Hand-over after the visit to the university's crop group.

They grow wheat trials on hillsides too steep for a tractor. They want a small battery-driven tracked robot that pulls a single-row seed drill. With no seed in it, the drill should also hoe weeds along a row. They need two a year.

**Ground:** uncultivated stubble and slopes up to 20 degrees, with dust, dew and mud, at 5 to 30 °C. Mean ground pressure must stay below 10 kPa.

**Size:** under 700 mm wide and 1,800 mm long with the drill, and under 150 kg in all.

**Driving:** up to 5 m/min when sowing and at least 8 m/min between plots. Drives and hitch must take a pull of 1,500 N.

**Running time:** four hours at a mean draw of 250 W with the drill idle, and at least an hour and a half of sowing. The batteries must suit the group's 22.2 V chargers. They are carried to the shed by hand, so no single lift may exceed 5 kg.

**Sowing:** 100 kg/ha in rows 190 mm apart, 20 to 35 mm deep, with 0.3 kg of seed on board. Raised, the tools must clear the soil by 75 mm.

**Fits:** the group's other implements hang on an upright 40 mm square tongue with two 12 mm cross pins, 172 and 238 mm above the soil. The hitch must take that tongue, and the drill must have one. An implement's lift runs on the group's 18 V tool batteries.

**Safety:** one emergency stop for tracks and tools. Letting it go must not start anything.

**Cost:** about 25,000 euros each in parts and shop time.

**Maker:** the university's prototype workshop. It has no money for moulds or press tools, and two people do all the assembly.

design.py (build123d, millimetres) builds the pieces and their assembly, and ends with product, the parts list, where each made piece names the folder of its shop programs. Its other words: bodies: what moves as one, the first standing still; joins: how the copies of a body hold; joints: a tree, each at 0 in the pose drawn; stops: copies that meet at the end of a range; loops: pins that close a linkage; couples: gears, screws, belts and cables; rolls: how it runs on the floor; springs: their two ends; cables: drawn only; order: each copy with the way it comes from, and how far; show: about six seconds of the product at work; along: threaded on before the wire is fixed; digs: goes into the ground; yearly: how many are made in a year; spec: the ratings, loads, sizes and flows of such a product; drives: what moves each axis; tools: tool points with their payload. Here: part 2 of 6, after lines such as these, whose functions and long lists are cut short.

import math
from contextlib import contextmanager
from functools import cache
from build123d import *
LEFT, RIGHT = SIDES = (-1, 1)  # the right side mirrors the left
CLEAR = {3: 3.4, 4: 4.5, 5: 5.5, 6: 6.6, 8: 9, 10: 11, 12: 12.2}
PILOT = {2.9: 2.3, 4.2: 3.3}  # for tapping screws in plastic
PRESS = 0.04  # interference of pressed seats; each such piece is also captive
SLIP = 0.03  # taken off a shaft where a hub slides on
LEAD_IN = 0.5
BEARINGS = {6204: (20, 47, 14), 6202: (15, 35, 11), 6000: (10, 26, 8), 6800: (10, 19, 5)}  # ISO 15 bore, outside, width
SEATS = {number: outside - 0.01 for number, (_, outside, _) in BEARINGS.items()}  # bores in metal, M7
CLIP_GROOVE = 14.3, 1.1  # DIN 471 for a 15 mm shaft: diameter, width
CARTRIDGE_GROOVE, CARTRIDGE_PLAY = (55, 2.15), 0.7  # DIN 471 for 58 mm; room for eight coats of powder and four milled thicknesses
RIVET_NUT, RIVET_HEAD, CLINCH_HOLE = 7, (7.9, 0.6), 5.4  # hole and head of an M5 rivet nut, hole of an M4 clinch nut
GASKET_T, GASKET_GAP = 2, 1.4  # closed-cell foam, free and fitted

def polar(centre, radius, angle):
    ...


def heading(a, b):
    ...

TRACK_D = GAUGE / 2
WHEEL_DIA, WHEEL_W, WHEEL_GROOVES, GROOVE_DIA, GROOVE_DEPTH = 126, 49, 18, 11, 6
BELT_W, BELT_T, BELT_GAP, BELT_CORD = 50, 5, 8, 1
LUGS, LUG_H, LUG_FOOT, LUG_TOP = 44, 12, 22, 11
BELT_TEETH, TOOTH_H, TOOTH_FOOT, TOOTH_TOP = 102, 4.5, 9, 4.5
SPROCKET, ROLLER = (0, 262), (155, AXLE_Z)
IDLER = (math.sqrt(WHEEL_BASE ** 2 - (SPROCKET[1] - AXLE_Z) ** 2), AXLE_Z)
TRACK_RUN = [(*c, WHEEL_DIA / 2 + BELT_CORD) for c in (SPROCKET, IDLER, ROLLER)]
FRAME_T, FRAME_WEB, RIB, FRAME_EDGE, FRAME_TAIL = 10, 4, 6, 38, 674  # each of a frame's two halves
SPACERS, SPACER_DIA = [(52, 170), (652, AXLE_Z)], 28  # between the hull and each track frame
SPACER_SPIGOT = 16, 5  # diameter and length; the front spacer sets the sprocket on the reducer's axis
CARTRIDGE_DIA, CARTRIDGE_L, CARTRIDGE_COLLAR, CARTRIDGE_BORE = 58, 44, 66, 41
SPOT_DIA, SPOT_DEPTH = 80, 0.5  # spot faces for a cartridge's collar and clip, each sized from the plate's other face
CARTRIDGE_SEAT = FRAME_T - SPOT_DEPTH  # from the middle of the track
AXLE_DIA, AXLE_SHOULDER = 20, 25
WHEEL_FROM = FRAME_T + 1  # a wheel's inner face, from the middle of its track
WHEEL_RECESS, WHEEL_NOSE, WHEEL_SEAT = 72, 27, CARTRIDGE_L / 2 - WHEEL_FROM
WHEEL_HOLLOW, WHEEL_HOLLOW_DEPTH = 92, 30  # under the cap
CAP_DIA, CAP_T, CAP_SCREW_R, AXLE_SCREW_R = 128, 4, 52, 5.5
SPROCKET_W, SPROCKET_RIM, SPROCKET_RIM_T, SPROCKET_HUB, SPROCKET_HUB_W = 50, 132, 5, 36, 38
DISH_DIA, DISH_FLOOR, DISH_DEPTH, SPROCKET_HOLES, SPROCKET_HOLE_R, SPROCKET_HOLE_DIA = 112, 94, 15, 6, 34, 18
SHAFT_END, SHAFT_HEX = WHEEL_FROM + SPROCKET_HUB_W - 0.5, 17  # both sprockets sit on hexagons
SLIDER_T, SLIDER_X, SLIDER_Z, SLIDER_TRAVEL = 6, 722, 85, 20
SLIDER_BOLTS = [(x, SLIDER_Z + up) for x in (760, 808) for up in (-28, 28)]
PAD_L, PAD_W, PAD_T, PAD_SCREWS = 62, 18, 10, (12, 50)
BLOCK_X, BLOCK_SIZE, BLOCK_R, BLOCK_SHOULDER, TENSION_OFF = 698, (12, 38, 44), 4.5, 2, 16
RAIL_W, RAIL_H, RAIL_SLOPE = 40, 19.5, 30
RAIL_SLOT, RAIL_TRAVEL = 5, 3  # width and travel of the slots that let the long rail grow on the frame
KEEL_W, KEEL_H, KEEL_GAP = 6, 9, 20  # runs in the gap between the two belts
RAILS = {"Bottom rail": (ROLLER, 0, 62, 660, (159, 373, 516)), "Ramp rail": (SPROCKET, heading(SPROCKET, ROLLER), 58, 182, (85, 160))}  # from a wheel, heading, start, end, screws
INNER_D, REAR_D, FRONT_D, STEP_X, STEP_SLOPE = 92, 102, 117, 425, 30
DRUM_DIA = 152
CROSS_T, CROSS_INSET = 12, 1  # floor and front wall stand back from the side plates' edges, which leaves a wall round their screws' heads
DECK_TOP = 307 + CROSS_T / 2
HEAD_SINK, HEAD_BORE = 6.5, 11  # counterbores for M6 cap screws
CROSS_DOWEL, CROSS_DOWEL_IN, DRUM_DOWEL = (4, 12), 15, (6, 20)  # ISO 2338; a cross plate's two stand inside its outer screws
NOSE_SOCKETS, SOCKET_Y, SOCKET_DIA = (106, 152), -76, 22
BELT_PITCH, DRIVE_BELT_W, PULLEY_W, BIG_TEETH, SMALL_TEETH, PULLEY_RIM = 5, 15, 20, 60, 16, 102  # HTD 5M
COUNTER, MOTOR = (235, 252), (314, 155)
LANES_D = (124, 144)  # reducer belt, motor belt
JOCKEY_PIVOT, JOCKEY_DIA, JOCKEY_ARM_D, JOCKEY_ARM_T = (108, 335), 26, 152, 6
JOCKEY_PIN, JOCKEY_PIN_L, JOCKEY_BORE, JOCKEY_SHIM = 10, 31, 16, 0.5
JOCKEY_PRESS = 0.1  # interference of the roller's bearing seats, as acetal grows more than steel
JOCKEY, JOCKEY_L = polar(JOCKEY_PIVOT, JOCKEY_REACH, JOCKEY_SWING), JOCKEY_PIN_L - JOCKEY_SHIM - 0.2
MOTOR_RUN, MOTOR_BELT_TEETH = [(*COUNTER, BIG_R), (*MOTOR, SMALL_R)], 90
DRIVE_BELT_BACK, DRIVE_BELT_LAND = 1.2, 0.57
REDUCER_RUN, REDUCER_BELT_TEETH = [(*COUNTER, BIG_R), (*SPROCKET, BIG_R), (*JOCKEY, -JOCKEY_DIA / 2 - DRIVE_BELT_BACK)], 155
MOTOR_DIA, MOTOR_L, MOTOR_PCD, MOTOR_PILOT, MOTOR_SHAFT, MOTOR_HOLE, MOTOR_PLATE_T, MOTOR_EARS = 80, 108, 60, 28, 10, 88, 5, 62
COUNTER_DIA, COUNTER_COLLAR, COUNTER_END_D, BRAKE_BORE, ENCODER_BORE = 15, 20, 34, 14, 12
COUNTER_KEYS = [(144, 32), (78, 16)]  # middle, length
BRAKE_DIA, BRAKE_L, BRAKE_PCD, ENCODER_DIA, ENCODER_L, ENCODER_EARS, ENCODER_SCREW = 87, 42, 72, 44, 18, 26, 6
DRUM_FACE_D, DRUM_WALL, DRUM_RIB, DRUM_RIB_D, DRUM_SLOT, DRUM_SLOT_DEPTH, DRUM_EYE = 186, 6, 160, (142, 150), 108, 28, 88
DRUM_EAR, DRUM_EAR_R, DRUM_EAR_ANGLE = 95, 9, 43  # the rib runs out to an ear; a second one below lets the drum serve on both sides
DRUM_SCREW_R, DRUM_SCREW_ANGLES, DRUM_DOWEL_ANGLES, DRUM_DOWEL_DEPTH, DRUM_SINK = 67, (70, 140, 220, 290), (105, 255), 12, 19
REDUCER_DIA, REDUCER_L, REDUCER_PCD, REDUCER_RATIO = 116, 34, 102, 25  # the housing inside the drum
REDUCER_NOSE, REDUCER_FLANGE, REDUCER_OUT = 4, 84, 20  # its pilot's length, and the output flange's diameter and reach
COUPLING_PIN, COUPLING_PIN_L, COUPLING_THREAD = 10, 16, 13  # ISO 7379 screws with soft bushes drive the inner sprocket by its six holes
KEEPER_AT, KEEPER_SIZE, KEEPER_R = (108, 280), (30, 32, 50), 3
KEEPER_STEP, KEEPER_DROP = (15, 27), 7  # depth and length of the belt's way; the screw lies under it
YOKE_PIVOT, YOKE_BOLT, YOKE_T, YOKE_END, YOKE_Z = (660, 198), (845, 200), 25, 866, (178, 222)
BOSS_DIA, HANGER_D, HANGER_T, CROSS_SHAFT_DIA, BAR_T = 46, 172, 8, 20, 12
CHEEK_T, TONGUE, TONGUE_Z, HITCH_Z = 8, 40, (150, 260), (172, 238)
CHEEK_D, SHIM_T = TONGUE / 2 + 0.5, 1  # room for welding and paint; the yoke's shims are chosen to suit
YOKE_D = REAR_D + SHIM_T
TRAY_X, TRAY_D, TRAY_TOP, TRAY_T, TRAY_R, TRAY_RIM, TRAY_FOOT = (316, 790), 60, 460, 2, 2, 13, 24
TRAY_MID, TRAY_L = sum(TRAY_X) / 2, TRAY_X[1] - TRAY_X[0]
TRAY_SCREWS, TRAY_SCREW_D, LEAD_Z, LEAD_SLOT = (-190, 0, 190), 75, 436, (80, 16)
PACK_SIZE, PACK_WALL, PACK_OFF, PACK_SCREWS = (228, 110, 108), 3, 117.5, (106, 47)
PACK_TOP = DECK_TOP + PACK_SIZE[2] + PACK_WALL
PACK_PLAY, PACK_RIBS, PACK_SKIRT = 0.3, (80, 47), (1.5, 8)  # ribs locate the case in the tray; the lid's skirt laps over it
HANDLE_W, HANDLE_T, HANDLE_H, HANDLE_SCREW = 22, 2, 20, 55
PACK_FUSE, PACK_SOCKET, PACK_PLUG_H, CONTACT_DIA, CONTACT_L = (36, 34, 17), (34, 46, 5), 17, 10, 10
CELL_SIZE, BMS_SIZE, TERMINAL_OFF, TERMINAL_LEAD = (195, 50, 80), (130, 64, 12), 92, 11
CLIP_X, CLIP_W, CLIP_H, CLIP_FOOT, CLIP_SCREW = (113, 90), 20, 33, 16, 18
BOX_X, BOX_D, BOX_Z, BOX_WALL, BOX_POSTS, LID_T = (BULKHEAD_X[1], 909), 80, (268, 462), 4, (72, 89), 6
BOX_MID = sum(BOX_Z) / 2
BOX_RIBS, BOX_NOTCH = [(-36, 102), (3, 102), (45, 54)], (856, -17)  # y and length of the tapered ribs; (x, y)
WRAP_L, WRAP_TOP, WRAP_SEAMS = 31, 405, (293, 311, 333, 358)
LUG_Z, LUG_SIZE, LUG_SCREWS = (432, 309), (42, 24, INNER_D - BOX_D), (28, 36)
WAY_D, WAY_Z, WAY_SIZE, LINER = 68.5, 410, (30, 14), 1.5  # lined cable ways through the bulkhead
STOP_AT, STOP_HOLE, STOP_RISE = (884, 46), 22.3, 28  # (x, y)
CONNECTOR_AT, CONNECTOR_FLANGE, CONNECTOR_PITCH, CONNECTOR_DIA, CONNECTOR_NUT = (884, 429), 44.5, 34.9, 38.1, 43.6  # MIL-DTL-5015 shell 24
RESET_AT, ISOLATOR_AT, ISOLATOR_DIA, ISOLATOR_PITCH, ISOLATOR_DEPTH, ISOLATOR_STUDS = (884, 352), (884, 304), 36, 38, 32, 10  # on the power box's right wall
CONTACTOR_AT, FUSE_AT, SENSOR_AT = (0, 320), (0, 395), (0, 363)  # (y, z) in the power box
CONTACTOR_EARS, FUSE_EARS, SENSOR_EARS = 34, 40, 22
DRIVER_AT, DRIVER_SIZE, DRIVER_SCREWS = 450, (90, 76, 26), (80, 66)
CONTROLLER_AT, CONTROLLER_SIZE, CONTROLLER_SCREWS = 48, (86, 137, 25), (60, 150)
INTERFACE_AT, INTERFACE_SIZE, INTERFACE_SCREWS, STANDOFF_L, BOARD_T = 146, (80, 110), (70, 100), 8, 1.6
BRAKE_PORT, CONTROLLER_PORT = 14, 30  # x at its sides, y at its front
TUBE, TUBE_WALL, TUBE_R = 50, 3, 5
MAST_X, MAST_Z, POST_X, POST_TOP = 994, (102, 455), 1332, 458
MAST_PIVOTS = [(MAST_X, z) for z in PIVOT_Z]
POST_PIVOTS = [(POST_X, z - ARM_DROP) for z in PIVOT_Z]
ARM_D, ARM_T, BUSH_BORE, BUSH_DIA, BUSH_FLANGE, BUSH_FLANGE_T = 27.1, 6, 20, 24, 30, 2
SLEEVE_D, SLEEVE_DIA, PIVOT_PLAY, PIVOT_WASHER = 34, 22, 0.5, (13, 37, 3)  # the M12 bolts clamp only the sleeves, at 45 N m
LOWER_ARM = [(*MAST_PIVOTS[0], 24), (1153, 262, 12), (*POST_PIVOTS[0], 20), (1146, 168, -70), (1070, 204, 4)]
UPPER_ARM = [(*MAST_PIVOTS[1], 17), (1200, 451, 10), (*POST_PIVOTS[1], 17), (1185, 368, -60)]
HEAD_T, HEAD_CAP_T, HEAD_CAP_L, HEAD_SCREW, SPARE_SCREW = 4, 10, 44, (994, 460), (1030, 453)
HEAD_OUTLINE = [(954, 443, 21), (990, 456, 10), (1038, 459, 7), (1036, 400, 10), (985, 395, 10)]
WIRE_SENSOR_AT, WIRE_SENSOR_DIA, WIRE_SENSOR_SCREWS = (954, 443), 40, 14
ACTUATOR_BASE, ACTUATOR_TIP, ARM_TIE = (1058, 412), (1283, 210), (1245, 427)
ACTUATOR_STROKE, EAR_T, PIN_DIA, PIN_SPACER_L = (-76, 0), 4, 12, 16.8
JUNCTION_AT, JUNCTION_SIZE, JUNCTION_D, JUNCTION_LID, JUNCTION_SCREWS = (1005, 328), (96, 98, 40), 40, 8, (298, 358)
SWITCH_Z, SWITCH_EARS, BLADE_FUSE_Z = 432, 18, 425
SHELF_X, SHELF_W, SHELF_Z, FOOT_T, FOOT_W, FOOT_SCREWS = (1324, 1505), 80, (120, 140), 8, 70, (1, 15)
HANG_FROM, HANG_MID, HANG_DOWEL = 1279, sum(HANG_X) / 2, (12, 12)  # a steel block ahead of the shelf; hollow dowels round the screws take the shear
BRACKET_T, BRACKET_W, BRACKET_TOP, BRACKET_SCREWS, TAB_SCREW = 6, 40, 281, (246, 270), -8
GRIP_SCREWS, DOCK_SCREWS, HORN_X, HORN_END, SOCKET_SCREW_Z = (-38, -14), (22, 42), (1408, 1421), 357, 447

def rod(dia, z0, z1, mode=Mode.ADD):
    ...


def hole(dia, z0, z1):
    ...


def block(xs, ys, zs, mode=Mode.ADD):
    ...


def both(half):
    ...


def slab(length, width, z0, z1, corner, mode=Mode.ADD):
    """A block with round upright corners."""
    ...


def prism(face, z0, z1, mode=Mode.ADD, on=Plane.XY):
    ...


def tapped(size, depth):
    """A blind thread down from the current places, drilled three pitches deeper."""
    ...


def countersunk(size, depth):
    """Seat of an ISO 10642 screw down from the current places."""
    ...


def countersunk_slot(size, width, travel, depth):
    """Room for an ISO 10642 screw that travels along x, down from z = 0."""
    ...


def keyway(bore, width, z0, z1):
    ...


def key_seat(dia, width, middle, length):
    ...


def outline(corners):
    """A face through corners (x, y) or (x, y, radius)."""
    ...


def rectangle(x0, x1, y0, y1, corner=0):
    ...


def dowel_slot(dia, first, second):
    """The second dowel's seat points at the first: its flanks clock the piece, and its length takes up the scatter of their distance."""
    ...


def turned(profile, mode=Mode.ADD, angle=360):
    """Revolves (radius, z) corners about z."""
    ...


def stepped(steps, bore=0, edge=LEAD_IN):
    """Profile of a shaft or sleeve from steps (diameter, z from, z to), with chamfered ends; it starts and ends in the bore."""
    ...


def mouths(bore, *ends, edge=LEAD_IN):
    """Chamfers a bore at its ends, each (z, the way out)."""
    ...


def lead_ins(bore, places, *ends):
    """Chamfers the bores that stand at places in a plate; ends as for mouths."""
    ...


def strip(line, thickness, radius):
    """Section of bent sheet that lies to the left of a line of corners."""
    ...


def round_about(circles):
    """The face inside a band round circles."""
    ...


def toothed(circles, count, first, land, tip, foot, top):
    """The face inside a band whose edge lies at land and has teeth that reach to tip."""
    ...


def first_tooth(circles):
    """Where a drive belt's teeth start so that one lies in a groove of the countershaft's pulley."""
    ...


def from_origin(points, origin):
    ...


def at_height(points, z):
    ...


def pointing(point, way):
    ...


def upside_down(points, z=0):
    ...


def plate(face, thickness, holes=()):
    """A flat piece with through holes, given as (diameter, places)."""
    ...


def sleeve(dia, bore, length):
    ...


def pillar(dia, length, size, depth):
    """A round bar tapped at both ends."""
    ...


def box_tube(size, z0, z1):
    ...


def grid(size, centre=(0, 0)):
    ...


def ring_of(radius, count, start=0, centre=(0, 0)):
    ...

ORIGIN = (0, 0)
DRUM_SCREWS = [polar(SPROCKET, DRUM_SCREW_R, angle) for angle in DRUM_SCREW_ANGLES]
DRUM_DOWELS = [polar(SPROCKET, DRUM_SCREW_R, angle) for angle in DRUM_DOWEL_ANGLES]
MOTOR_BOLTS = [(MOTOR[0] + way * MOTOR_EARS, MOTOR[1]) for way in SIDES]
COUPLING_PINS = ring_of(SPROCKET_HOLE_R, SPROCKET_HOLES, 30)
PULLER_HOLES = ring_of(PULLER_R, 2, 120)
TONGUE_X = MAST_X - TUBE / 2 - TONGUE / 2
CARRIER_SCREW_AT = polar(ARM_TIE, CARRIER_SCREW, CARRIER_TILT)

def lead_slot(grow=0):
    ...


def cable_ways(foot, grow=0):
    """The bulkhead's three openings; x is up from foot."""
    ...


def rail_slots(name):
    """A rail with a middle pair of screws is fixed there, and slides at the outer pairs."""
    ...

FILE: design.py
def rail(name):
    """z = 0 lies on the frame's edge; both ends slope so that the belt's teeth run on. The keel guides the belts' inner edges, the wheel caps their outer ones."""
    _, _, start, end, stations = RAILS[name]
    high = RAIL_H + KEEL_H
    slope = high * math.tan(math.radians(RAIL_SLOPE))
    with BuildPart() as piece:
        prism(outline([(start, 0), (start + slope, -high), (end - slope, -high), (end, 0)]), *both(RAIL_W / 2), on=Plane.XZ)
        for side in SIDES:
            block((start, end), (side * KEEL_W / 2, side * RAIL_W), (-high, -RAIL_H), Mode.SUBTRACT)
        with Locations(*[(along, 0) for along in stations]):
            block(both(KEEL_GAP / 2), both(KEEL_W), (-high, -RAIL_H), Mode.SUBTRACT)  # room for the screws
        with Locations(*upside_down([(along, side * FRAME_T / 2) for along in stations for side in SIDES if along not in rail_slots(name)], -RAIL_H)):
            countersunk(4, RAIL_H)
        for along in rail_slots(name):
            with Locations(*upside_down([(along, side * FRAME_T / 2) for side in SIDES], -RAIL_H)):
                add(countersunk_slot(4, RAIL_SLOT, RAIL_TRAVEL, RAIL_H), mode=Mode.SUBTRACT)
    return piece.part


@cache
def make_bottom_rail():
    return rail("Bottom rail")


@cache
def make_ramp_rail():
    return rail("Ramp rail")


@cache
def make_slider():
    """Carries the idler; its origin is the idler's axis."""
    shape = [(SLIDER_X + 4, SLIDER_Z + 37, 4), (830, SLIDER_Z + 37, 4), (*IDLER, FRAME_EDGE - 1), (SLIDER_X + 4, SLIDER_Z - 37, 4)]
    with BuildPart() as slider:
        with BuildSketch():
            add(round_about(from_origin(shape, IDLER)))
            Circle(CARTRIDGE_DIA / 2, mode=Mode.SUBTRACT)
            with Locations(*from_origin(SLIDER_BOLTS, IDLER)):
                SlotCenterToCenter(SLIDER_TRAVEL, CLEAR[8], mode=Mode.SUBTRACT)
            with Locations(*from_origin([(SLIDER_X + x, SLIDER_Z) for x in PAD_SCREWS], IDLER)):
                Circle(4 / 2, mode=Mode.SUBTRACT)
        extrude(amount=SLIDER_T)
        for z in (0, SLIDER_T - SPOT_DEPTH):
            hole(SPOT_DIA, z, z + SPOT_DEPTH)
        mouths(CARTRIDGE_DIA, (SPOT_DEPTH, -1), (SLIDER_T - SPOT_DEPTH, 1))
    return slider.part


@cache
def make_pusher_pad():
    return plate(rectangle(0, PAD_L, *both(PAD_W / 2), 3), PAD_T, [(CLEAR[4], [(x, 0) for x in PAD_SCREWS])])


@cache
def make_tension_block():
    with BuildPart() as piece:
        slab(BLOCK_SIZE[0] + PRESS, BLOCK_SIZE[1] + PRESS, *both(BLOCK_SIZE[2] / 2), BLOCK_R + PRESS / 2)
        chamfer(piece.edges().group_by(Axis.Z)[0], LEAD_IN)
        slab(BLOCK_SIZE[0] + PRESS, BLOCK_SIZE[1] + 2 * BLOCK_SHOULDER, FRAME_WEB, BLOCK_SIZE[2] / 2, BLOCK_R)  # stops on the frame's outer half
        with Locations(*[pointing((0, 0, side * TENSION_OFF), (1, 0, 0)) for side in SIDES]):
            hole(6, *both(BLOCK_SIZE[0]))
    return piece.part


@cache
def make_bearing_cartridge():
    end, seat, floor = CARTRIDGE_L / 2, SEATS[6204] / 2, CARTRIDGE_L / 2 - BEARINGS[6204][2]
    groove, collar = (-CARTRIDGE_SEAT - CARTRIDGE_PLAY - CARTRIDGE_GROOVE[1], -CARTRIDGE_SEAT - CARTRIDGE_PLAY), (CARTRIDGE_SEAT, FRAME_T + 3)
    outside = stepped([(CARTRIDGE_DIA - 0.5, -end, groove[0]), (CARTRIDGE_GROOVE[0], *groove), (CARTRIDGE_DIA + PRESS, groove[1], collar[0]), (CARTRIDGE_COLLAR, *collar), (CARTRIDGE_DIA, collar[1], end)])[1:-1]
    inside = [(seat + LEAD_IN, end), (seat, end - LEAD_IN), (seat, floor), (CARTRIDGE_BORE / 2, floor)]
    with BuildPart() as cartridge:
        turned(outside + inside + [(r, -z) for r, z in inside[::-1]])
    return cartridge.part


def axle_steps(z0, z1):
    """A shoulder between two 6204 seats, and ends that hubs slide on."""
    seat, shoulder = CARTRIDGE_L / 2, CARTRIDGE_L / 2 - BEARINGS[6204][2]
    return [(AXLE_DIA - SLIP, z0, -seat), (AXLE_DIA + 0.01, -seat, -shoulder), (AXLE_SHOULDER, -shoulder, shoulder), (AXLE_DIA + 0.01, shoulder, seat), (AXLE_DIA - SLIP, seat, z1)]


@cache
def make_axle():
    end = WHEEL_FROM + WHEEL_W
    with BuildPart() as axle:
        turned(stepped(axle_steps(-end, end)))
        with Locations(*at_height(ring_of(AXLE_SCREW_R, 2), end), *upside_down(ring_of(AXLE_SCREW_R, 2), -end)):
            tapped(5, 11)
    return axle.part


def shaft_hexagon():
    return outline(ring_of((SHAFT_HEX - 2 * SLIP) / math.sqrt(3), 6))


@cache
def make_sprocket_shaft():
    with BuildPart() as shaft:
        turned(stepped(axle_steps(-SHAFT_END, SHAFT_END)))
        with BuildSketch() as flats:
            Circle(AXLE_SHOULDER / 2)
            add(shaft_hexagon(), mode=Mode.SUBTRACT)
        for way in SIDES:
            prism(flats.face(), way * (CARTRIDGE_L / 2 - LEAD_IN), way * SHAFT_END, Mode.SUBTRACT)
        with Locations((0, 0, SHAFT_END), *upside_down([ORIGIN], -SHAFT_END)):
            tapped(8, 17)
    return shaft.part


def wheel_features(groove_length):
    """Grooves for the belt's teeth, and the recess round the cartridge with a nose for the bearing's inner ring."""
    with PolarLocations(WHEEL_DIA / 2 - GROOVE_DEPTH + GROOVE_DIA / 2, WHEEL_GROOVES):
        hole(GROOVE_DIA, 0, groove_length)
        block((0, 1), both(GROOVE_DIA / 2), (0, groove_length), Mode.SUBTRACT)
    hole(WHEEL_RECESS, 0, WHEEL_SEAT)
    turned([(WHEEL_NOSE / 2, 0), (WHEEL_RECESS / 2, 0), (WHEEL_RECESS / 2, WHEEL_SEAT + 1), (WHEEL_NOSE / 2, WHEEL_SEAT + 1)], Mode.SUBTRACT)


@cache
def make_track_wheel():
    with BuildPart() as wheel:
        turned(stepped([(WHEEL_DIA, 0, WHEEL_W)], AXLE_DIA))
        wheel_features(WHEEL_W)
        mouths(AXLE_DIA, (WHEEL_SEAT, -1), (WHEEL_W, 1))
        turned([(r / 2, WHEEL_W - depth) for r, depth in ((SPROCKET_HUB, 0), (SPROCKET_HUB, WHEEL_HOLLOW_DEPTH), (WHEEL_HOLLOW, WHEEL_HOLLOW_DEPTH), (WHEEL_HOLLOW, 0))], Mode.SUBTRACT)
        with Locations(*at_height(ring_of(CAP_SCREW_R, 3, 30), WHEEL_W)):
            tapped(5, 11)
    return wheel.part


@cache
def make_wheel_cap():
    with BuildSketch() as disc:
        Circle(CAP_DIA / 2)
    return plate(disc.sketch, CAP_T, [(CLEAR[5], ring_of(AXLE_SCREW_R, 2) + ring_of(CAP_SCREW_R, 3, 30))])


@cache
def make_sprocket():
    floor = SPROCKET_W - DISH_DEPTH
    rim = stepped([(WHEEL_DIA, 0, SPROCKET_W - SPROCKET_RIM_T), (SPROCKET_RIM, SPROCKET_W - SPROCKET_RIM_T, SPROCKET_W)], SHAFT_HEX - 1)[:-1]
    with BuildPart() as sprocket:
        turned(rim + [(DISH_DIA / 2, SPROCKET_W), (DISH_FLOOR / 2, SPROCKET_HUB_W), (DISH_FLOOR / 2, floor), (SPROCKET_HUB / 2, floor), (SPROCKET_HUB / 2, SPROCKET_HUB_W), (rim[0][0], SPROCKET_HUB_W)])
        wheel_features(SPROCKET_W - SPROCKET_RIM_T)
        with Locations(*COUPLING_PINS):
            hole(SPROCKET_HOLE_DIA, 0, SPROCKET_W)
        with Locations(*at_height(PULLER_HOLES, floor)):
            tapped(4, 9)
        hexagon(SHAFT_HEX, 0, SPROCKET_W, Mode.SUBTRACT)
        mouths(SHAFT_HEX, (WHEEL_SEAT, -1), edge=1.8)
    return sprocket.part


def track_belt(first_lug):
    run = from_origin(TRACK_RUN, SPROCKET)
    with BuildPart() as belt:
        prism(toothed(run, LUGS, first_lug, BELT_T - BELT_CORD, BELT_T - BELT_CORD + LUG_H, LUG_FOOT, LUG_TOP), 0, BELT_W)
        prism(toothed(run, BELT_TEETH, 0, -BELT_CORD, -BELT_CORD - TOOTH_H, TOOTH_FOOT, TOOTH_TOP), 0, BELT_W, Mode.SUBTRACT)
    return belt.part


@cache
def make_outer_track_belt():
    return track_belt(20)


@cache
def make_inner_track_belt():
    return track_belt(38)


@cache
def make_front_spacer():
    length, (spigot, reach) = TRACK_D - FRAME_T - FRONT_D, SPACER_SPIGOT
    with BuildPart() as spacer:
        turned(stepped([(spigot - 2 * SLIP, -reach, 0), (SPACER_DIA, 0, length), (spigot - 2 * SLIP, length, length + reach)]))
        with Locations((0, 0, length + reach), *upside_down([ORIGIN], -reach)):
            tapped(10, 25)
    return spacer.part


@cache
def make_rear_spacer():
    return pillar(SPACER_DIA, TRACK_D - FRAME_T - HANGER_D - HANGER_T, 10, 19)


# Track drives

@cache
def make_countershaft():
    """z is the distance from the robot's middle."""
    groove, collar = INNER_D - CLIP_GROOVE[1], INNER_D + 2 * BEARINGS[6202][2]
    end = LANES_D[1] + PULLEY_W - 0.5
    with BuildPart() as shaft:
        turned(stepped([(ENCODER_BORE - SLIP, COUNTER_END_D, INNER_D - BRAKE_L + 12), (BRAKE_BORE - SLIP, INNER_D - BRAKE_L + 12, INNER_D - 4), (COUNTER_DIA + 0.01, INNER_D - 4, groove),
                        (CLIP_GROOVE[0], groove, INNER_D), (COUNTER_DIA + 0.01, INNER_D, collar), (COUNTER_COLLAR, collar, LANES_D[0]), (COUNTER_DIA - SLIP, LANES_D[0], end)]))
        with Locations((0, 0, end)):
            tapped(6, 12)
        for dia, (middle, length) in zip((COUNTER_DIA, BRAKE_BORE), COUNTER_KEYS):
            key_seat(dia, 5, middle, length)
    return shaft.part


def pulley_teeth(teeth, z0, z1):
    radius = teeth * BELT_PITCH / (2 * math.pi) - DRIVE_BELT_LAND
    with BuildSketch() as wheel:
        Circle(radius)
        with PolarLocations(radius - 0.55, teeth):
            Circle(1.6, mode=Mode.SUBTRACT)
    prism(wheel.face(), z0, z1)


def large_pulley(flanges):
    with BuildPart() as pulley:
        pulley_teeth(BIG_TEETH, 1.5, PULLEY_W)
        for z in (0, PULLEY_W - 1.5)[:flanges]:
            rod(PULLEY_RIM, z, z + 1.5)
        for z in (0, PULLEY_W - 5):
            turned([(15, z), (36, z), (36, z + 5), (15, z + 5)], Mode.SUBTRACT)
        hole(COUNTER_DIA, 0, PULLEY_W)
        with Locations((0, 25)):
            hole(9, 0, PULLEY_W)
        keyway(COUNTER_DIA, 5, 0, PULLEY_W)
    return pulley.part


@cache
def make_large_pulley():
    return large_pulley(2)


@cache
def make_inner_pulley():
    """The slack belt slides on over its open side, which the outer pulley's flange then closes."""
    return large_pulley(1)


@cache
def make_motor_pulley():
    with BuildPart() as pulley:
        pulley_teeth(SMALL_TEETH, 1.5, PULLEY_W - 1.5)
        for z in (0, PULLEY_W - 1.5):
            rod(31, z, z + 1.5)
        rod(22, -10, 0)
        hole(MOTOR_SHAFT, -10, PULLEY_W)
        with Locations(pointing((0, 0, -5), (1, 0, 0))):
            hole(4, 0, 12)
    return pulley.part


def drive_belt(run, teeth):
    run = from_origin(run, COUNTER)
    with BuildPart() as belt:
        prism(round_about([(x, z, r + DRIVE_BELT_BACK) for x, z, r in run]), 0, DRIVE_BELT_W)
        prism(toothed(run, teeth, first_tooth(run), -DRIVE_BELT_LAND, -DRIVE_BELT_LAND - 1.9, 2.5, 1), 0, DRIVE_BELT_W, Mode.SUBTRACT)
    return belt.part


@cache
def make_motor_belt():
    return drive_belt(MOTOR_RUN, MOTOR_BELT_TEETH)


@cache
def make_reducer_belt():
    return drive_belt(REDUCER_RUN, REDUCER_BELT_TEETH)


@cache
def make_motor_plate():
    ears = from_origin(MOTOR_BOLTS, MOTOR)
    with BuildPart() as piece:
        with BuildSketch():
            add(round_about([(*ears[0], 16), (0, 0, MOTOR_HOLE / 2 + 4), (*ears[1], 16), (0, 0, MOTOR_HOLE / 2 + 4)]))
            Circle(MOTOR_PILOT / 2 + 0.15, mode=Mode.SUBTRACT)
            with Locations(*ears):
                SlotCenterToCenter(7, CLEAR[8], rotation=heading(COUNTER, MOTOR), mode=Mode.SUBTRACT)  # slots that tighten the belt
            with Locations(*ring_of(MOTOR_PCD / 2, 4, 45)):
                Circle(CLEAR[5] / 2, mode=Mode.SUBTRACT)
        extrude(amount=MOTOR_PLATE_T)
    return piece.part

@cache
def make_track_motor():
    with BuildPart() as motor:
        turned(stepped([(MOTOR_DIA, -MOTOR_L, -MOTOR_L + 14), (MOTOR_DIA - 2, -MOTOR_L + 14, -12), (MOTOR_DIA, -12, 0), (MOTOR_PILOT, 0, 3)], MOTOR_SHAFT + 0.2, 1))
        hole(50, -MOTOR_L + 16, -14)
        with Locations(*ring_of(MOTOR_PCD / 2, 4, 45)):
            hole(5, 0, -10)
    return motor.part


@cache
def make_track_motor_armature():
    end = LANES_D[1] + PULLEY_W - FRONT_D
    with BuildPart() as armature:
        turned(stepped([(MOTOR_SHAFT, -MOTOR_L + 2, -MOTOR_L + 16.2), (49, -MOTOR_L + 16.2, -14.2), (MOTOR_SHAFT, -14.2, end)]))
        block((MOTOR_SHAFT / 2 - 1, MOTOR_SHAFT), both(MOTOR_SHAFT), (12, end), Mode.SUBTRACT)  # flat for the set screw
    return armature.part


@cache
def make_brake():
    with BuildPart() as brake:
        turned(stepped([(BRAKE_DIA, 0, 6), (58, 6, 12), (BRAKE_DIA, 12, BRAKE_L)], 29))
        hole(56.4, 6, 12)
        with Locations(*ring_of(BRAKE_PCD / 2, 3)):
            rod(8, 6, 12)
            hole(CLEAR[4], 0, BRAKE_L)
        with Locations(*at_height(ring_of(ENCODER_EARS, 2, 90), BRAKE_L)):
            hole(3, 0, -8)
    return brake.part


@cache
def make_brake_disc():
    with BuildPart() as disc:
        turned(stepped([(24, 4.5, 6.1), (56, 6.1, 11.9), (24, 11.9, 24)], BRAKE_BORE))
        keyway(BRAKE_BORE, 5, 4, 24)
    return disc.part


@cache
def make_encoder():
    with BuildPart() as encoder:
        slab(12, 2 * ENCODER_EARS + 10, 0, 3, 5)
        turned(stepped([(ENCODER_DIA, 0, ENCODER_L)]))
        hole(ENCODER_BORE + 4, 0, ENCODER_L - 1)
        hole(36, 2, 14)
        with Locations(*ring_of(ENCODER_EARS, 2, 90)):
            hole(CLEAR[3], 0, 3)
        with Locations(pointing((0, 0, ENCODER_SCREW), (-1, 0, 0))):
            hole(4, 0, ENCODER_DIA)  # a way to the hub's set screw
        block((ENCODER_DIA / 2 - 2, ENCODER_DIA / 2 + 6), both(8), (4, 14))  # socket
    return encoder.part


@cache
def make_encoder_disc():
    with BuildPart() as disc:
        turned(stepped([(20, 2.2, 10), (35, 10, 11), (20, 11, 13.8)], ENCODER_BORE))
        with Locations(pointing((0, 0, ENCODER_SCREW), (-1, 0, 0))):
            hole(3, 0, ENCODER_BORE)
    return disc.part


def drum_rib():
    return round_about([circle for side in SIDES for circle in ((*ORIGIN, DRUM_RIB / 2), (*polar(ORIGIN, DRUM_EAR, -side * DRUM_EAR_ANGLE), DRUM_EAR_R))])


@cache
def make_drum():
    """Houses pulley and reducer; z = 0 lies on the side plate."""
    length, (rib0, rib1) = DRUM_FACE_D - FRONT_D, (d - FRONT_D for d in DRUM_RIB_D)
    wall, bore, side, pins = length - DRUM_WALL, REDUCER_DIA / 2, DRUM_DIA / 2, from_origin(DRUM_DOWELS, SPROCKET)
    with BuildPart() as drum:
        turned([(bore + LEAD_IN, 0), (side, 0), (side, rib1), (side + 3, rib1), (side, rib1 + 5), (side, length - 2), (side - 2, length),
                (DRUM_EYE / 2, length), (DRUM_EYE / 2, wall + LEAD_IN), (DRUM_EYE / 2 + LEAD_IN, wall), (bore, wall), (bore, LEAD_IN)])
        prism(drum_rib(), rib0, rib1)
        hole(REDUCER_DIA, rib0, rib1)
        block((0, DRUM_RIB), both(DRUM_SLOT / 2), (0, DRUM_SLOT_DEPTH), Mode.SUBTRACT)  # the belt's way
        with Locations(*from_origin(DRUM_SCREWS, SPROCKET)):
            hole(CLEAR[6], 0, length)
            hole(HEAD_BORE, length - DRUM_SINK, length)
        with Locations(pins[0]):
            hole(DRUM_DOWEL[0], 0, DRUM_DOWEL_DEPTH)
        prism(dowel_slot(DRUM_DOWEL[0], *pins), 0, DRUM_DOWEL_DEPTH, Mode.SUBTRACT)
        with Locations(*at_height(ring_of(REDUCER_PCD / 2, 6), length)):
            countersunk(5, DRUM_WALL)
    return drum.part


@cache
def make_reducer_housing():
    """z = 0 is the face that bolts to the drum."""
    with BuildPart() as housing:
        turned(stepped([(REDUCER_DIA - 0.4, -REDUCER_L, 0), (DRUM_EYE - SLIP, 0, REDUCER_NOSE)], 32.2))
        hole(80, -REDUCER_L + 4, -4)
        hole(70.2, -4, REDUCER_NOSE)
        with Locations(*ring_of(REDUCER_PCD / 2, 6)):
            hole(5, 0, -12)
    return housing.part


@cache
def make_reducer_carrier():
    with BuildPart() as carrier:
        turned(stepped([(79, -17, -4.2), (70, -4.2, REDUCER_NOSE + 0.2), (REDUCER_FLANGE, REDUCER_NOSE + 0.2, REDUCER_OUT)]))
        hole(40, REDUCER_OUT - 12, REDUCER_OUT)
        with Locations(*at_height(COUPLING_PINS, REDUCER_OUT)):
            hole(8, 0, -COUPLING_THREAD - 2)
    return carrier.part


@cache
def make_coupling_pin():
    with BuildPart() as pin:
        turned(stepped([(8, -COUPLING_THREAD, -2.8), (6.2, -2.8, 0), (COUPLING_PIN, 0, COUPLING_PIN_L), (16, COUPLING_PIN_L, COUPLING_PIN_L + 7)], edge=0.8))
        hexagon(5, COUPLING_PIN_L + 3, COUPLING_PIN_L + 7, Mode.SUBTRACT)
    return pin.part


@cache
def make_coupling_bush():
    return sleeve(SPROCKET_HOLE_DIA - 0.2, COUPLING_PIN, COUPLING_PIN_L)


@cache
def make_reducer_sun():
    pulley = LANES_D[0] - DRUM_FACE_D + DRUM_WALL
    with BuildPart() as sun:
        turned(stepped([(COUNTER_DIA, pulley - 4, pulley - CLIP_GROOVE[1]), (CLIP_GROOVE[0], pulley - CLIP_GROOVE[1], pulley), (COUNTER_DIA, pulley, pulley + PULLEY_W), (22, pulley + PULLEY_W, -REDUCER_L),
                        (32, -REDUCER_L, -REDUCER_L + 4.2), (60, -REDUCER_L + 4.2, -17.2)]))
        key_seat(COUNTER_DIA, 5, pulley + PULLEY_W / 2, COUNTER_KEYS[1][1])
    return sun.part


@cache
def make_jockey_arm():
    roller = from_origin([JOCKEY], JOCKEY_PIVOT)[0]
    return plate(round_about([(0, 0, 12), (46, -2, 8), (*roller, 11)]), JOCKEY_ARM_T, [(CLEAR[8], [ORIGIN]), (CLEAR[5], [roller])])


@cache
def make_jockey_post():
    return sleeve(20, CLEAR[8], JOCKEY_ARM_D - FRONT_D)


@cache
def make_jockey_pin():
    with BuildPart() as pin:
        turned(stepped([(13, -JOCKEY_PIN_L - 2, -JOCKEY_PIN_L), (JOCKEY_PIN - SLIP, -JOCKEY_PIN_L, 0)]))
        tapped(5, 13)
    return pin.part


@cache
def make_jockey_roller():
    """It runs on two 6800 bearings."""
    _, outside, wide = BEARINGS[6800]
    seat = (outside - JOCKEY_PRESS) / 2
    end = [(seat + LEAD_IN, 0), (seat, LEAD_IN), (seat, wide), (JOCKEY_BORE / 2, wide)]
    with BuildPart() as roller:
        turned(stepped([(JOCKEY_DIA, 0, JOCKEY_L)])[1:-1] + [(r, JOCKEY_L - z) for r, z in end] + end[::-1])
    return roller.part


@cache
def make_jockey_shim():
    return flat_ring(JOCKEY_PIN, 16, JOCKEY_SHIM)


@cache
def make_belt_keeper():
    """x is up; the belt runs over its step."""
    high, wide, length = KEEPER_SIZE
    with BuildPart() as keeper:
        slab(high, wide, 0, length, KEEPER_R)
        block((high / 2 - KEEPER_STEP[0], high), both(wide), (0, KEEPER_STEP[1]), Mode.SUBTRACT)
        with Locations((-KEEPER_DROP, 0)):
            hole(CLEAR[6], 0, length)
    return keeper.part


# Yoke and hitch

def yoke_arm(inner_face):
    (low, high), (x, z) = YOKE_Z, YOKE_PIVOT
    with BuildPart() as arm:
        prism(outline(from_origin([(x + 8, z + 13), (750, high, 40), (YOKE_END, high), (YOKE_END, low), (760, low, 40), (x + 8, z - 17)], YOKE_PIVOT)), 0, YOKE_T)
        hole(BOSS_DIA, 0, YOKE_T)
        with Locations(*inner_face):
            tapped(10, 16.5)
    return arm.part


@cache
def make_left_yoke_arm():
    return yoke_arm(upside_down(from_origin([YOKE_BOLT], YOKE_PIVOT)))


@cache
def make_right_yoke_arm():
    return yoke_arm(at_height(from_origin([YOKE_BOLT], YOKE_PIVOT), YOKE_T))


def flat_ring(bore, outside, thick):
    with BuildPart() as ring:
        rod(outside, 0, thick)
        hole(bore, 0, thick)
    return ring.part


@cache
def make_pivot_shim():
    return flat_ring(CROSS_SHAFT_DIA + 0.1, 28, SHIM_T)


@cache
def make_bolt_shim():
    return flat_ring(10.5, 30, SHIM_T)


@cache
def make_yoke_boss():
    return sleeve(BOSS_DIA, CROSS_SHAFT_DIA + 0.5, HANGER_D - YOKE_D)


@cache
def make_yoke_bar():
    with BuildPart() as bar:
        Box(BAR_T, 2 * (YOKE_D + YOKE_T), YOKE_Z[1] - YOKE_Z[0])
    return bar.part


@cache
def make_hitch_cheek():
    root, tip = YOKE_END + BAR_T, TONGUE_X + 16
    corners = [(root, YOKE_Z[0] + 5), (930, TONGUE_Z[0] + 2, 10), (tip, TONGUE_Z[0] + 2, 10), (tip, TONGUE_Z[1] - 2, 10), (930, TONGUE_Z[1] - 2, 10), (root, YOKE_Z[1] - 5)]
    return plate(outline(from_origin(corners, (TONGUE_X, HITCH_Z[0]))), CHEEK_T, [(CLEAR[12], [(0, z - HITCH_Z[0]) for z in HITCH_Z])])


@cache
def make_cross_shaft():
    return pillar(CROSS_SHAFT_DIA, 2 * HANGER_D - 1, 10, 20)


@cache
def make_hanger():
    foot = from_origin([SPACERS[1]], YOKE_PIVOT)[0]
    return plate(round_about([(0, 0, BOSS_DIA / 2), (*foot, 20)]), HANGER_T, [(CLEAR[10], [ORIGIN, foot])])


# Batteries and electrics

@cache
def make_tray_half():
    """One long wall and one end wall; the origin lies on the shelf under the tray's middle."""
    high, end, short = TRAY_TOP - DECK_TOP, TRAY_L / 2, TRAY_T + TRAY_R + 2
    with BuildPart() as half:
        prism(strip([(-TRAY_D - TRAY_RIM, high - TRAY_T), (-TRAY_D, high - TRAY_T), (-TRAY_D, TRAY_T), (-TRAY_D - TRAY_FOOT, TRAY_T)], TRAY_T, TRAY_R), -end, end - short, on=Plane.YZ)
        prism(strip([(end - short - 1, -TRAY_D), (end, -TRAY_D), (end, TRAY_D - TRAY_T - 0.5)], TRAY_T, TRAY_R), short, high - short)
        with Locations(*[(x, -TRAY_SCREW_D) for x in TRAY_SCREWS]):
            hole(CLEAR[4], 0, TRAY_T)
        prism(lead_slot(), *both(TRAY_T), Mode.SUBTRACT, Plane((end, 0, LEAD_Z - DECK_TOP), x_dir=(0, 0, 1), z_dir=(1, 0, 0)))
        with Locations(*[pointing((x, -TRAY_D, PACK_TOP + CLIP_SCREW - DECK_TOP), (0, 1, 0)) for x in CLIP_X]):
            hole(CLINCH_HOLE, *both(TRAY_T))
    return half.part


@cache
def make_edge_trim():
    with BuildPart() as trim:
        prism(lead_slot(3), -TRAY_T - LINER, -TRAY_T)
        prism(lead_slot(), -TRAY_T, 0)
        prism(lead_slot(3), 0, LINER)
        prism(lead_slot(-LINER), -TRAY_T - LINER, LINER, Mode.SUBTRACT)
    return trim.part


@cache
def make_cable_saddle():
    """Its back lies on z = 0."""
    with BuildPart() as saddle:
        block(both(10), both(16), (0, 2))
        prism(rectangle(-16, 16, 0, 14, 3), *both(4), on=Plane.YZ)
        prism(rectangle(-13, 12, WAY_D - TRAY_D - 3, WAY_D - TRAY_D + 3, 2), *both(4), Mode.SUBTRACT, Plane.YZ)
    return saddle.part


@cache
def make_clinch_nut():
    with BuildPart() as nut:
        rod(CLINCH_HOLE, -0.9, 0)
        rod(7.9, 0, 2)
        hole(4, -1, 2)
    return nut.part


@cache
def make_thumb_screw():
    with BuildPart() as screw:
        turned(shank(4, 8) + [(2, 0), (4, 0), (4, 6), (8, 6, 0.5), (8, 9.5, 0.5), (0, 9.5)])
    return screw.part


@cache
def make_pack_clip():
    with BuildPart() as clip:
        prism(strip([(0, CLIP_H), (0, 0), (CLIP_FOOT, 0)], TRAY_T, TRAY_R), *both(CLIP_W / 2), on=Plane.YZ)
        with Locations(pointing((0, 0, CLIP_SCREW - GASKET_GAP), (0, 1, 0))):
            hole(CLEAR[4], *both(TRAY_T))
    return clip.part


@cache
def make_clip_pad():
    return plate(rectangle(*both(CLIP_W / 2), TRAY_T + TRAY_R, CLIP_FOOT), GASKET_T)


@cache
def make_pack_case():
    length, width, high = PACK_SIZE
    rim, rib_top = high - GASKET_GAP, high - PACK_SKIRT[1] - 1
    with BuildPart() as case:
        slab(length, width, 0, rim, 6)
        for plane, wall, reach, off in ((Plane.XZ, length / 2, PACK_OFF - PACK_PLAY, PACK_RIBS[1]), (Plane.YZ, width / 2, TRAY_D - TRAY_T - PACK_PLAY, PACK_RIBS[0])):
            for at in both(off):
                prism(outline([(-wall, 2), (wall, 2), (reach, 14), (reach, rib_top), (-reach, rib_top), (-reach, 14)]), at - 2, at + 2, on=plane)
        slab(length - 2 * PACK_WALL, width - 2 * PACK_WALL, PACK_WALL, high, 3, Mode.SUBTRACT)
        with Locations(*grid([2 * off for off in PACK_SCREWS])):
            block(both(6), both(6), (1, rim))
            rod(8, rim, high)  # the lid stops here, with its gasket squeezed
            hole(PILOT[4.2], high - 15, high)
        with Locations(*ring_of(PACK_SCREWS[0] - 2, 2)):
            hole(4, 0, PACK_WALL)  # drains
    return case.part


@cache
def make_pack_gasket():
    length, width, _ = PACK_SIZE
    with BuildPart() as gasket:
        slab(length, width, 0, GASKET_T, 6)
        slab(length - 2 * PACK_WALL, width - 2 * PACK_WALL, 0, GASKET_T, 3, Mode.SUBTRACT)
    return gasket.part


@cache
def make_pack_lid():
    (length, width), (skirt, drop) = (size + 2 * PACK_PLAY for size in PACK_SIZE[:2]), PACK_SKIRT
    with BuildPart() as lid:
        slab(length + 2 * skirt, width + 2 * skirt, -drop, PACK_WALL, 6 + PACK_PLAY + skirt)
        slab(length, width, -drop, 0, 6 + PACK_PLAY, Mode.SUBTRACT)
        with Locations(*grid([2 * off for off in PACK_SCREWS])):
            hole(CLEAR[4], 0, PACK_WALL)
        with Locations(*ring_of(TERMINAL_OFF, 2)):
            rod(9, 0, PACK_WALL + GASKET_GAP)
        with Locations(*ring_of(TERMINAL_OFF, 2), *ring_of(HANDLE_SCREW, 2)):
            rod(12, -10, 0)
            hole(PILOT[4.2], -8, PACK_WALL + GASKET_GAP)
        with Locations(*grid((2 * TERMINAL_OFF, 2 * TERMINAL_LEAD))):
            hole(7, 0, PACK_WALL)  # the leads come up under socket and fuse
    return lid.part


@cache
def make_terminal_gasket():
    return plate(rectangle(*both(PACK_SOCKET[0] / 2), *both(PACK_FUSE[1] / 2), 4), GASKET_T, [(9, [ORIGIN]), (5, ring_of(TERMINAL_LEAD, 2, 90))])


@cache
def make_pack_handle():
    half = [(HANDLE_SCREW + 10, 0), (HANDLE_SCREW - 10, 0), (HANDLE_SCREW - 27, HANDLE_H)]
    with BuildPart() as handle:
        prism(strip([(-x, z) for x, z in half] + half[::-1], HANDLE_T, 5), *both(HANDLE_W / 2), on=Plane.XZ)
        with Locations(*ring_of(HANDLE_SCREW, 2)):
            hole(CLEAR[4], 0, HANDLE_T)
    return handle.part


@cache
def make_traction_battery():
    with BuildPart() as battery:
        Box(*CELL_SIZE, align=(Align.CENTER, Align.CENTER, Align.MIN))
        fillet(battery.edges().filter_by(Axis.X), 4)
    return battery.part


@cache
def make_protection_board():
    with BuildPart() as board:
        slab(*BMS_SIZE[:2], 0, 2, 2)
        block((-50, 40), both(26), (2, BMS_SIZE[2] - 3))  # switches under their heat spreader
        block((46, 58), both(16), (2, BMS_SIZE[2]))  # balance socket
    return board.part


@cache
def make_pack_fuse():
    length, width, high = PACK_FUSE
    with BuildPart() as fuse:
        slab(length, width, 0, high, 4)
        fillet(fuse.edges().group_by(Axis.Z)[-1], 2)
        hole(CLEAR[4], 0, high)
        hole(9, high - 3, high)
    return fuse.part


@cache
def make_pack_socket():
    length, width, high = PACK_SOCKET
    with BuildPart() as socket:
        slab(length, width, 0, high, 4)
        for dia, side in zip((CONTACT_DIA, CONTACT_DIA - 2), SIDES):  # unequal shrouds key the plug
            with Locations((0, side * TERMINAL_LEAD)):
                rod(dia, high, high + CONTACT_L)
        hole(CLEAR[4], 0, high)
    return socket.part


@cache
def make_pack_plug():
    """Pulls off upward; the charger takes its place, with the pack in the tray or out of it."""
    with BuildPart() as plug:
        slab(*PACK_SOCKET[:2], 0, PACK_PLUG_H, 4)
        fillet(plug.edges().group_by(Axis.Z)[-1], 2)
        for dia, side in zip((CONTACT_DIA, CONTACT_DIA - 2), SIDES):
            with Locations((0, side * TERMINAL_LEAD)):
                hole(dia, 0, CONTACT_L + 0.5)
        hole(9, 0, 4.5)
    return plug.part


@cache
def make_power_box():
    """Open to the rear; z runs to the rear from the bulkhead, x is up."""
    deep, high = BOX_X[1] - BOX_X[0], BOX_Z[1] - BOX_Z[0]
    with BuildPart() as box:
        slab(high, 2 * BOX_D, 0, deep, 4)
        slab(high - 2 * BOX_WALL, 2 * (BOX_D - BOX_WALL), BOX_WALL, deep, 1, Mode.SUBTRACT)
        for y, length in BOX_RIBS:
            prism(outline([(high / 2 - 1, 0), (high / 2 + 4, 0), (high / 2 + 1, length), (high / 2 - 1, length)]), y - 3, y + 3, on=Plane.XZ)
        with Locations((high / 2, -BOX_NOTCH[1], BOX_NOTCH[0] - BOX_X[0])):
            block(both(2), both(3), both(6), Mode.SUBTRACT)
        with Locations(*grid((2 * BOX_POSTS[1], 2 * BOX_POSTS[0]))):
            block(both(5), both(5), (1, deep))
            hole(PILOT[4.2], deep - 14, deep)
        for liner, way in zip(cable_ways(BOX_MID, -0.4), cable_ways(BOX_MID, -LINER)):
            prism(liner, -CROSS_T, 0)
            prism(way, -CROSS_T, BOX_WALL, Mode.SUBTRACT)
        with Locations(*[(z - BOX_MID, side * off - y) for (y, z), off in ((CONTACTOR_AT, CONTACTOR_EARS), (FUSE_AT, FUSE_EARS), (SENSOR_AT, SENSOR_EARS)) for side in SIDES]):
            hole(CLEAR[4], 0, BOX_WALL)
        with Locations(pointing((high / 2, -STOP_AT[1], STOP_AT[0] - BOX_X[0]), (1, 0, 0))):
            hole(STOP_HOLE, 0, -BOX_WALL)
        with Locations(*[pointing((z - BOX_MID, side * BOX_D, x), (0, side, 0)) for z in LUG_Z for side in SIDES for x in LUG_SCREWS]):
            rod(9, -1, -2 * BOX_WALL)
            hole(PILOT[2.9], 0, -2 * BOX_WALL)
        for side, dia, places in ((LEFT, CONNECTOR_DIA + 0.6, [CONNECTOR_AT]), (LEFT, PILOT[2.9], grid([CONNECTOR_PITCH] * 2, CONNECTOR_AT)), (RIGHT, STOP_HOLE, [RESET_AT]),
                                  (RIGHT, ISOLATOR_DIA + 0.6, [ISOLATOR_AT]), (RIGHT, PILOT[2.9], grid([ISOLATOR_PITCH] * 2, ISOLATOR_AT))):
            with Locations(*[pointing((z - BOX_MID, -side * BOX_D, x - BOX_X[0]), (0, -side, 0)) for x, z in places]):
                hole(dia, 0, -BOX_WALL)
    return box.part


@cache
def make_power_box_cover():
    high = BOX_Z[1] - BOX_Z[0]
    with BuildPart() as cover:
        slab(high, 2 * BOX_D, 0, LID_T, 4)
        block((-high / 2, WRAP_TOP - BOX_MID), (BOX_D - 5, BOX_D + 3), (0, LID_T))
        prism(outline([(-high / 2, 1), (WRAP_TOP - BOX_MID, 1), (WRAP_TOP - BOX_MID - 6, -WRAP_L, 22), (-high / 2, -WRAP_L, 6)]), -BOX_D - 3, -BOX_D - 0.4, on=Plane.XZ)  # apron against thrown soil
        with Locations(*[(z - BOX_MID, BOX_D + 3) for z in WRAP_SEAMS]):
            block(both(0.75), both(0.6), (-WRAP_L, LID_T), Mode.SUBTRACT)
        with Locations(*grid((2 * BOX_POSTS[1], 2 * BOX_POSTS[0]))):
            hole(CLEAR[4], 0, LID_T)
            hole(9, 3, LID_T)
    return cover.part


@cache
def make_box_lug():
    with BuildPart() as lug:
        block((0, LUG_SIZE[0]), both(LUG_SIZE[1] / 2), (0, LUG_SIZE[2]))
        with Locations(*[(x, 0) for x in LUG_SCREWS]):
            hole(CLEAR[3], 0, LUG_SIZE[2])
        with Locations(pointing((0, 0, LUG_SIZE[2] / 2), (-1, 0, 0))):
            tapped(5, 11)
    return lug.part


@cache
def make_stop_button():
    with BuildPart() as body:
        turned(stepped([(22, -14, 0), (30, 0, 8)]))
        hole(16.3, -6, 8)
        block(both(7.5), both(7.5), (-46, -14))  # two break contacts
    return body.part


@cache
def make_stop_button_head():
    with BuildPart() as head:
        turned([(0, 0), (8, 0), (8, STOP_RISE - 12), (20, STOP_RISE - 12, 1), (20, STOP_RISE, 8), (0, STOP_RISE)])
    return head.part


@cache
def make_reset_button():
    with BuildPart() as button:
        turned(stepped([(22, -14, 0), (29, 0, 6), (20, 6, 8)]))
        block(both(7.5), both(7.5), (-30, -14))  # one make contact
    return button.part


@cache
def make_isolator():
    """Each pack has its own stud, and the handle joins one or the other to the third: never both."""
    with BuildPart() as isolator:
        slab(ISOLATOR_PITCH + 10, ISOLATOR_PITCH + 10, 0, 3, 4)
        turned(stepped([(ISOLATOR_DIA, -ISOLATOR_DEPTH, 12)], edge=1))
        slab(10, ISOLATOR_DIA + 4, 12, 28, 4)  # handle
        with Locations(*ring_of(ISOLATOR_STUDS, 3, -90)):
            rod(10, -ISOLATOR_DEPTH - 10, -ISOLATOR_DEPTH)
        with Locations(*grid([ISOLATOR_PITCH] * 2)):
            hole(CLEAR[3], 0, 3)
    return isolator.part


def ring_nut(size):
    with BuildPart() as nut:
        rod(size + 7, -5, 0)
        with PolarLocations(size / 2 + 3.8, 6):
            hole(3, -5, 0)
        hole(size, -5, 0)
    return nut.part


@cache
def make_panel_nut():
    return ring_nut(22)


@cache
def make_nose_socket():
    with BuildPart() as socket:
        slab(40, 32, 0, 3, 3)
        turned(stepped([(SOCKET_DIA, -18, 3), (28, 3, 13)]))
        hole(21, 4, 13)
    return socket.part


@cache
def make_socket_cap():
    with BuildPart() as cap:
        turned([(0, 0), (10.5, 0), (10.5, 7), (14, 7), (14, 13, 3), (0, 13)])
    return cap.part


@cache
def make_connector_socket():
    with BuildPart() as socket:
        slab(CONNECTOR_FLANGE, CONNECTOR_FLANGE, 0, 3, 4)
        turned(stepped([(CONNECTOR_DIA, -14, 16)]))
        with Locations(*grid([CONNECTOR_PITCH] * 2)):
            hole(CLEAR[3], 0, 3)
    return socket.part


@cache
def make_connector_plug():
    with BuildPart() as plug:
        turned(stepped([(CONNECTOR_NUT, 7, 22), (37, 22, 26), (31, 26, 44), (33, 44, 52)], edge=1))
        hole(CONNECTOR_DIA, 7, 16)
        with PolarLocations(CONNECTOR_NUT / 2 + 0.5, 18):
            hole(2.4, 7, 22)  # grip on the coupling nut
    return plug.part


def eared(ears, width, thick, size=4):
    """The foot of a bought unit, with a screw hole at each end along x."""
    slab(2 * ears + 12, width, 0, thick, 4)
    with Locations(*ring_of(ears, 2)):
        hole(CLEAR[size], 0, thick)


@cache
def make_contactor():
    with BuildPart() as contactor:
        eared(CONTACTOR_EARS, 20, 4)
        turned(stepped([(54, 0, 56)], edge=2))
        with Locations(*ring_of(14, 2)):
            rod(8, 56, 68)  # main studs
    return contactor.part


@cache
def make_main_fuse():
    with BuildPart() as holder:
        eared(FUSE_EARS, 24, 4)
        slab(66, 24, 4, 28, 4)
    return holder.part


@cache
def make_current_sensor():
    with BuildPart() as sensor:
        eared(SENSOR_EARS, 18, 4)
        slab(32, 18, 4, 22, 2)
    return sensor.part


@cache
def make_motor_driver():
    length, width, high = DRIVER_SIZE
    with BuildPart() as driver:
        slab(length, width, 0, 4, 3)
        block(both(length / 2 - 14), both(width / 2 - 12), (4, 12))
        with Locations(*[(0, k * 8) for k in range(-3, 4)]):
            block(both(length / 2 - 14), both(1), (12, high))  # fins
        with Locations(*ring_of(length / 2 - 7, 2)):
            block(both(6), both(24), (4, 18))  # terminals
        with Locations(*grid(DRIVER_SCREWS)):
            hole(CLEAR[4], 0, 4)
    return driver.part


@cache
def make_controller():
    with BuildPart() as controller:
        slab(CONTROLLER_SCREWS[0] + 12, CONTROLLER_SCREWS[1] + 12, 0, 4, 4)
        slab(*CONTROLLER_SIZE[:2], 0, CONTROLLER_SIZE[2], 8)
        with Locations(*ring_of(CONTROLLER_PORT, 2, 90)):
            block((CONTROLLER_SIZE[0] / 2 - 8, CONTROLLER_SIZE[0] / 2), both(22), (10, 17), Mode.SUBTRACT)  # ports
        with Locations(*grid(CONTROLLER_SCREWS)):
            hole(CLEAR[4], 0, 4)
    return controller.part


@cache
def make_interface_board():
    return plate(rectangle(*both(INTERFACE_SIZE[0] / 2), *both(INTERFACE_SIZE[1] / 2), 3), BOARD_T, [(3.2, grid(INTERFACE_SCREWS))])


@cache
def make_board_spacer():
    return sleeve(6, 3.2, STANDOFF_L)


@cache
def make_aerial():
    with BuildPart() as aerial:
        block((0, 26), both(7), (0, 4))
        turned([(0, 0), (14, 0), (14, 18, 11), (0, 18)])
        with Locations((20, 0)):
            hole(CLEAR[4], 0, 4)
    return aerial.part


# Lift

def pivot_holes(pivots):
    """A sleeve goes in through the left wall, and stops on the right one."""
    with Locations(*[pointing((0, -TUBE / 2, z), (0, 1, 0)) for _, z in pivots]):
        hole(SLEEVE_DIA, 0, TUBE / 2)
        hole(BUSH_BORE, TUBE / 2, TUBE)
        Cone(SLEEVE_DIA / 2 + LEAD_IN, SLEEVE_DIA / 2, LEAD_IN, align=(Align.CENTER, Align.CENTER, Align.MIN), mode=Mode.SUBTRACT)


@cache
def make_mast():
    with BuildPart() as mast:
        box_tube(TUBE, *MAST_Z)
        pivot_holes(MAST_PIVOTS)
        with Locations(pointing((0, 0, MAST_Z[0] + 45), (0, 1, 0))):
            hole(CLEAR[12], *both(TUBE))  # a lower hitch point
        with Locations(*[pointing((0, -TUBE / 2, z), (0, -1, 0)) for z in JUNCTION_SCREWS]):
            hole(RIVET_NUT, 0, -TUBE_WALL)
    return mast.part


@cache
def make_mast_tongue():
    with BuildPart() as tongue:
        box_tube(TONGUE, *TONGUE_Z)
        with Locations(*[pointing((0, 0, z), (0, 1, 0)) for z in HITCH_Z]):
            hole(CLEAR[12], *both(TONGUE))
    return tongue.part


@cache
def make_mast_cap():
    with BuildPart() as cap:
        block(both(HEAD_CAP_L / 2), both(SLEEVE_D), (0, HEAD_CAP_T))
        with Locations(*[pointing((0, side * SLEEVE_D, HEAD_CAP_T / 2), (0, side, 0)) for side in SIDES]):
            tapped(4, 10)
    return cap.part


@cache
def make_actuator_ear():
    root, z = MAST_X + TUBE / 2 - ACTUATOR_BASE[0], 20
    with BuildSketch() as ear:
        add(round_about([(root, 0, z), (0, 0, 11)]) & rectangle(root, TUBE, *both(TUBE)))
    return plate(ear.sketch, EAR_T, [(8.2, [ORIGIN])])


@cache
def make_head_plate():
    places = lambda *points: from_origin(points, MAST_PIVOTS[1])
    return plate(round_about(places(*HEAD_OUTLINE)), HEAD_T, [(CLEAR[12], [ORIGIN]), (CLEAR[4], places(HEAD_SCREW)), (4, places(SPARE_SCREW)), (CLEAR[3], places(*ring_of(WIRE_SENSOR_SCREWS, 2, 90, WIRE_SENSOR_AT)))])


def lift_arm(shape, level, holes):
    places = lambda points: from_origin(points, MAST_PIVOTS[level])
    seats = places([MAST_PIVOTS[level], POST_PIVOTS[level]])
    with BuildPart() as arm:
        add(plate(round_about(places(shape)), ARM_T, [(BUSH_DIA, seats), *[(dia, places([at])) for dia, at in holes]]))
        lead_ins(BUSH_DIA, seats, (0, -1), (ARM_T, 1))
    return arm.part


@cache
def make_lower_arm():
    return lift_arm(LOWER_ARM, 0, [(CLEAR[6], ACTUATOR_TIP)])


@cache
def make_upper_arm():
    return lift_arm(UPPER_ARM, 1, [(CLEAR[6], ARM_TIE), (4, CARRIER_SCREW_AT)])


@cache
def make_pivot_sleeve():
    journal, stop = BUSH_BORE - 0.08, TUBE_WALL - TUBE / 2
    with BuildPart() as piece:
        turned(stepped([(journal, -SLEEVE_D, -TUBE / 2), (BUSH_BORE + PRESS, -TUBE / 2, stop), (SLEEVE_DIA + PRESS, stop, TUBE / 2), (journal, TUBE / 2, SLEEVE_D)], CLEAR[12], 0.3))
        mouths(CLEAR[12], (-SLEEVE_D, -1), (SLEEVE_D, 1), edge=0.3)
    return piece.part


@cache
def make_arm_bush():
    inner, outer = 0.1 - BUSH_FLANGE_T, SLEEVE_D - ARM_D - PIVOT_PLAY
    with BuildPart() as bush:
        turned(stepped([(BUSH_FLANGE, inner, 0), (BUSH_DIA + PRESS, 0, outer)], BUSH_BORE, 0.3))
        mouths(BUSH_BORE, (inner, -1), (outer, 1), edge=0.3)
    return bush.part

@cache
def make_cross_pin():
    return pillar(PIN_DIA - 0.1, 2 * ARM_D, 6, 12)


@cache
def make_pin_spacer():
    return sleeve(18, PIN_DIA + 0.2, PIN_SPACER_L)


@cache
def make_post():
    with BuildPart() as post:
        box_tube(TUBE, SHELF_Z[1] + FOOT_T, POST_TOP)
        pivot_holes(POST_PIVOTS)
        for dia, z in (*[(RIVET_NUT, z) for z in BRACKET_SCREWS], (3, BLADE_FUSE_Z), (CLEAR[4], SOCKET_SCREW_Z)):
            with Locations(pointing((TUBE / 2, 0, z), (1, 0, 0))):
                hole(dia, 0, -TUBE_WALL)
        with Locations(*[pointing((-TUBE / 2, side * SWITCH_EARS, SWITCH_Z), (-1, 0, 0)) for side in SIDES]):
            hole(3, 0, -TUBE_WALL)
    return post.part


@cache
def make_post_foot():
    return plate(rectangle(HANG_FROM - POST_X, TUBE / 2, *both(FOOT_W / 2), TUBE_R), FOOT_T, [(6, [(x, 0) for x in FOOT_SCREWS])])
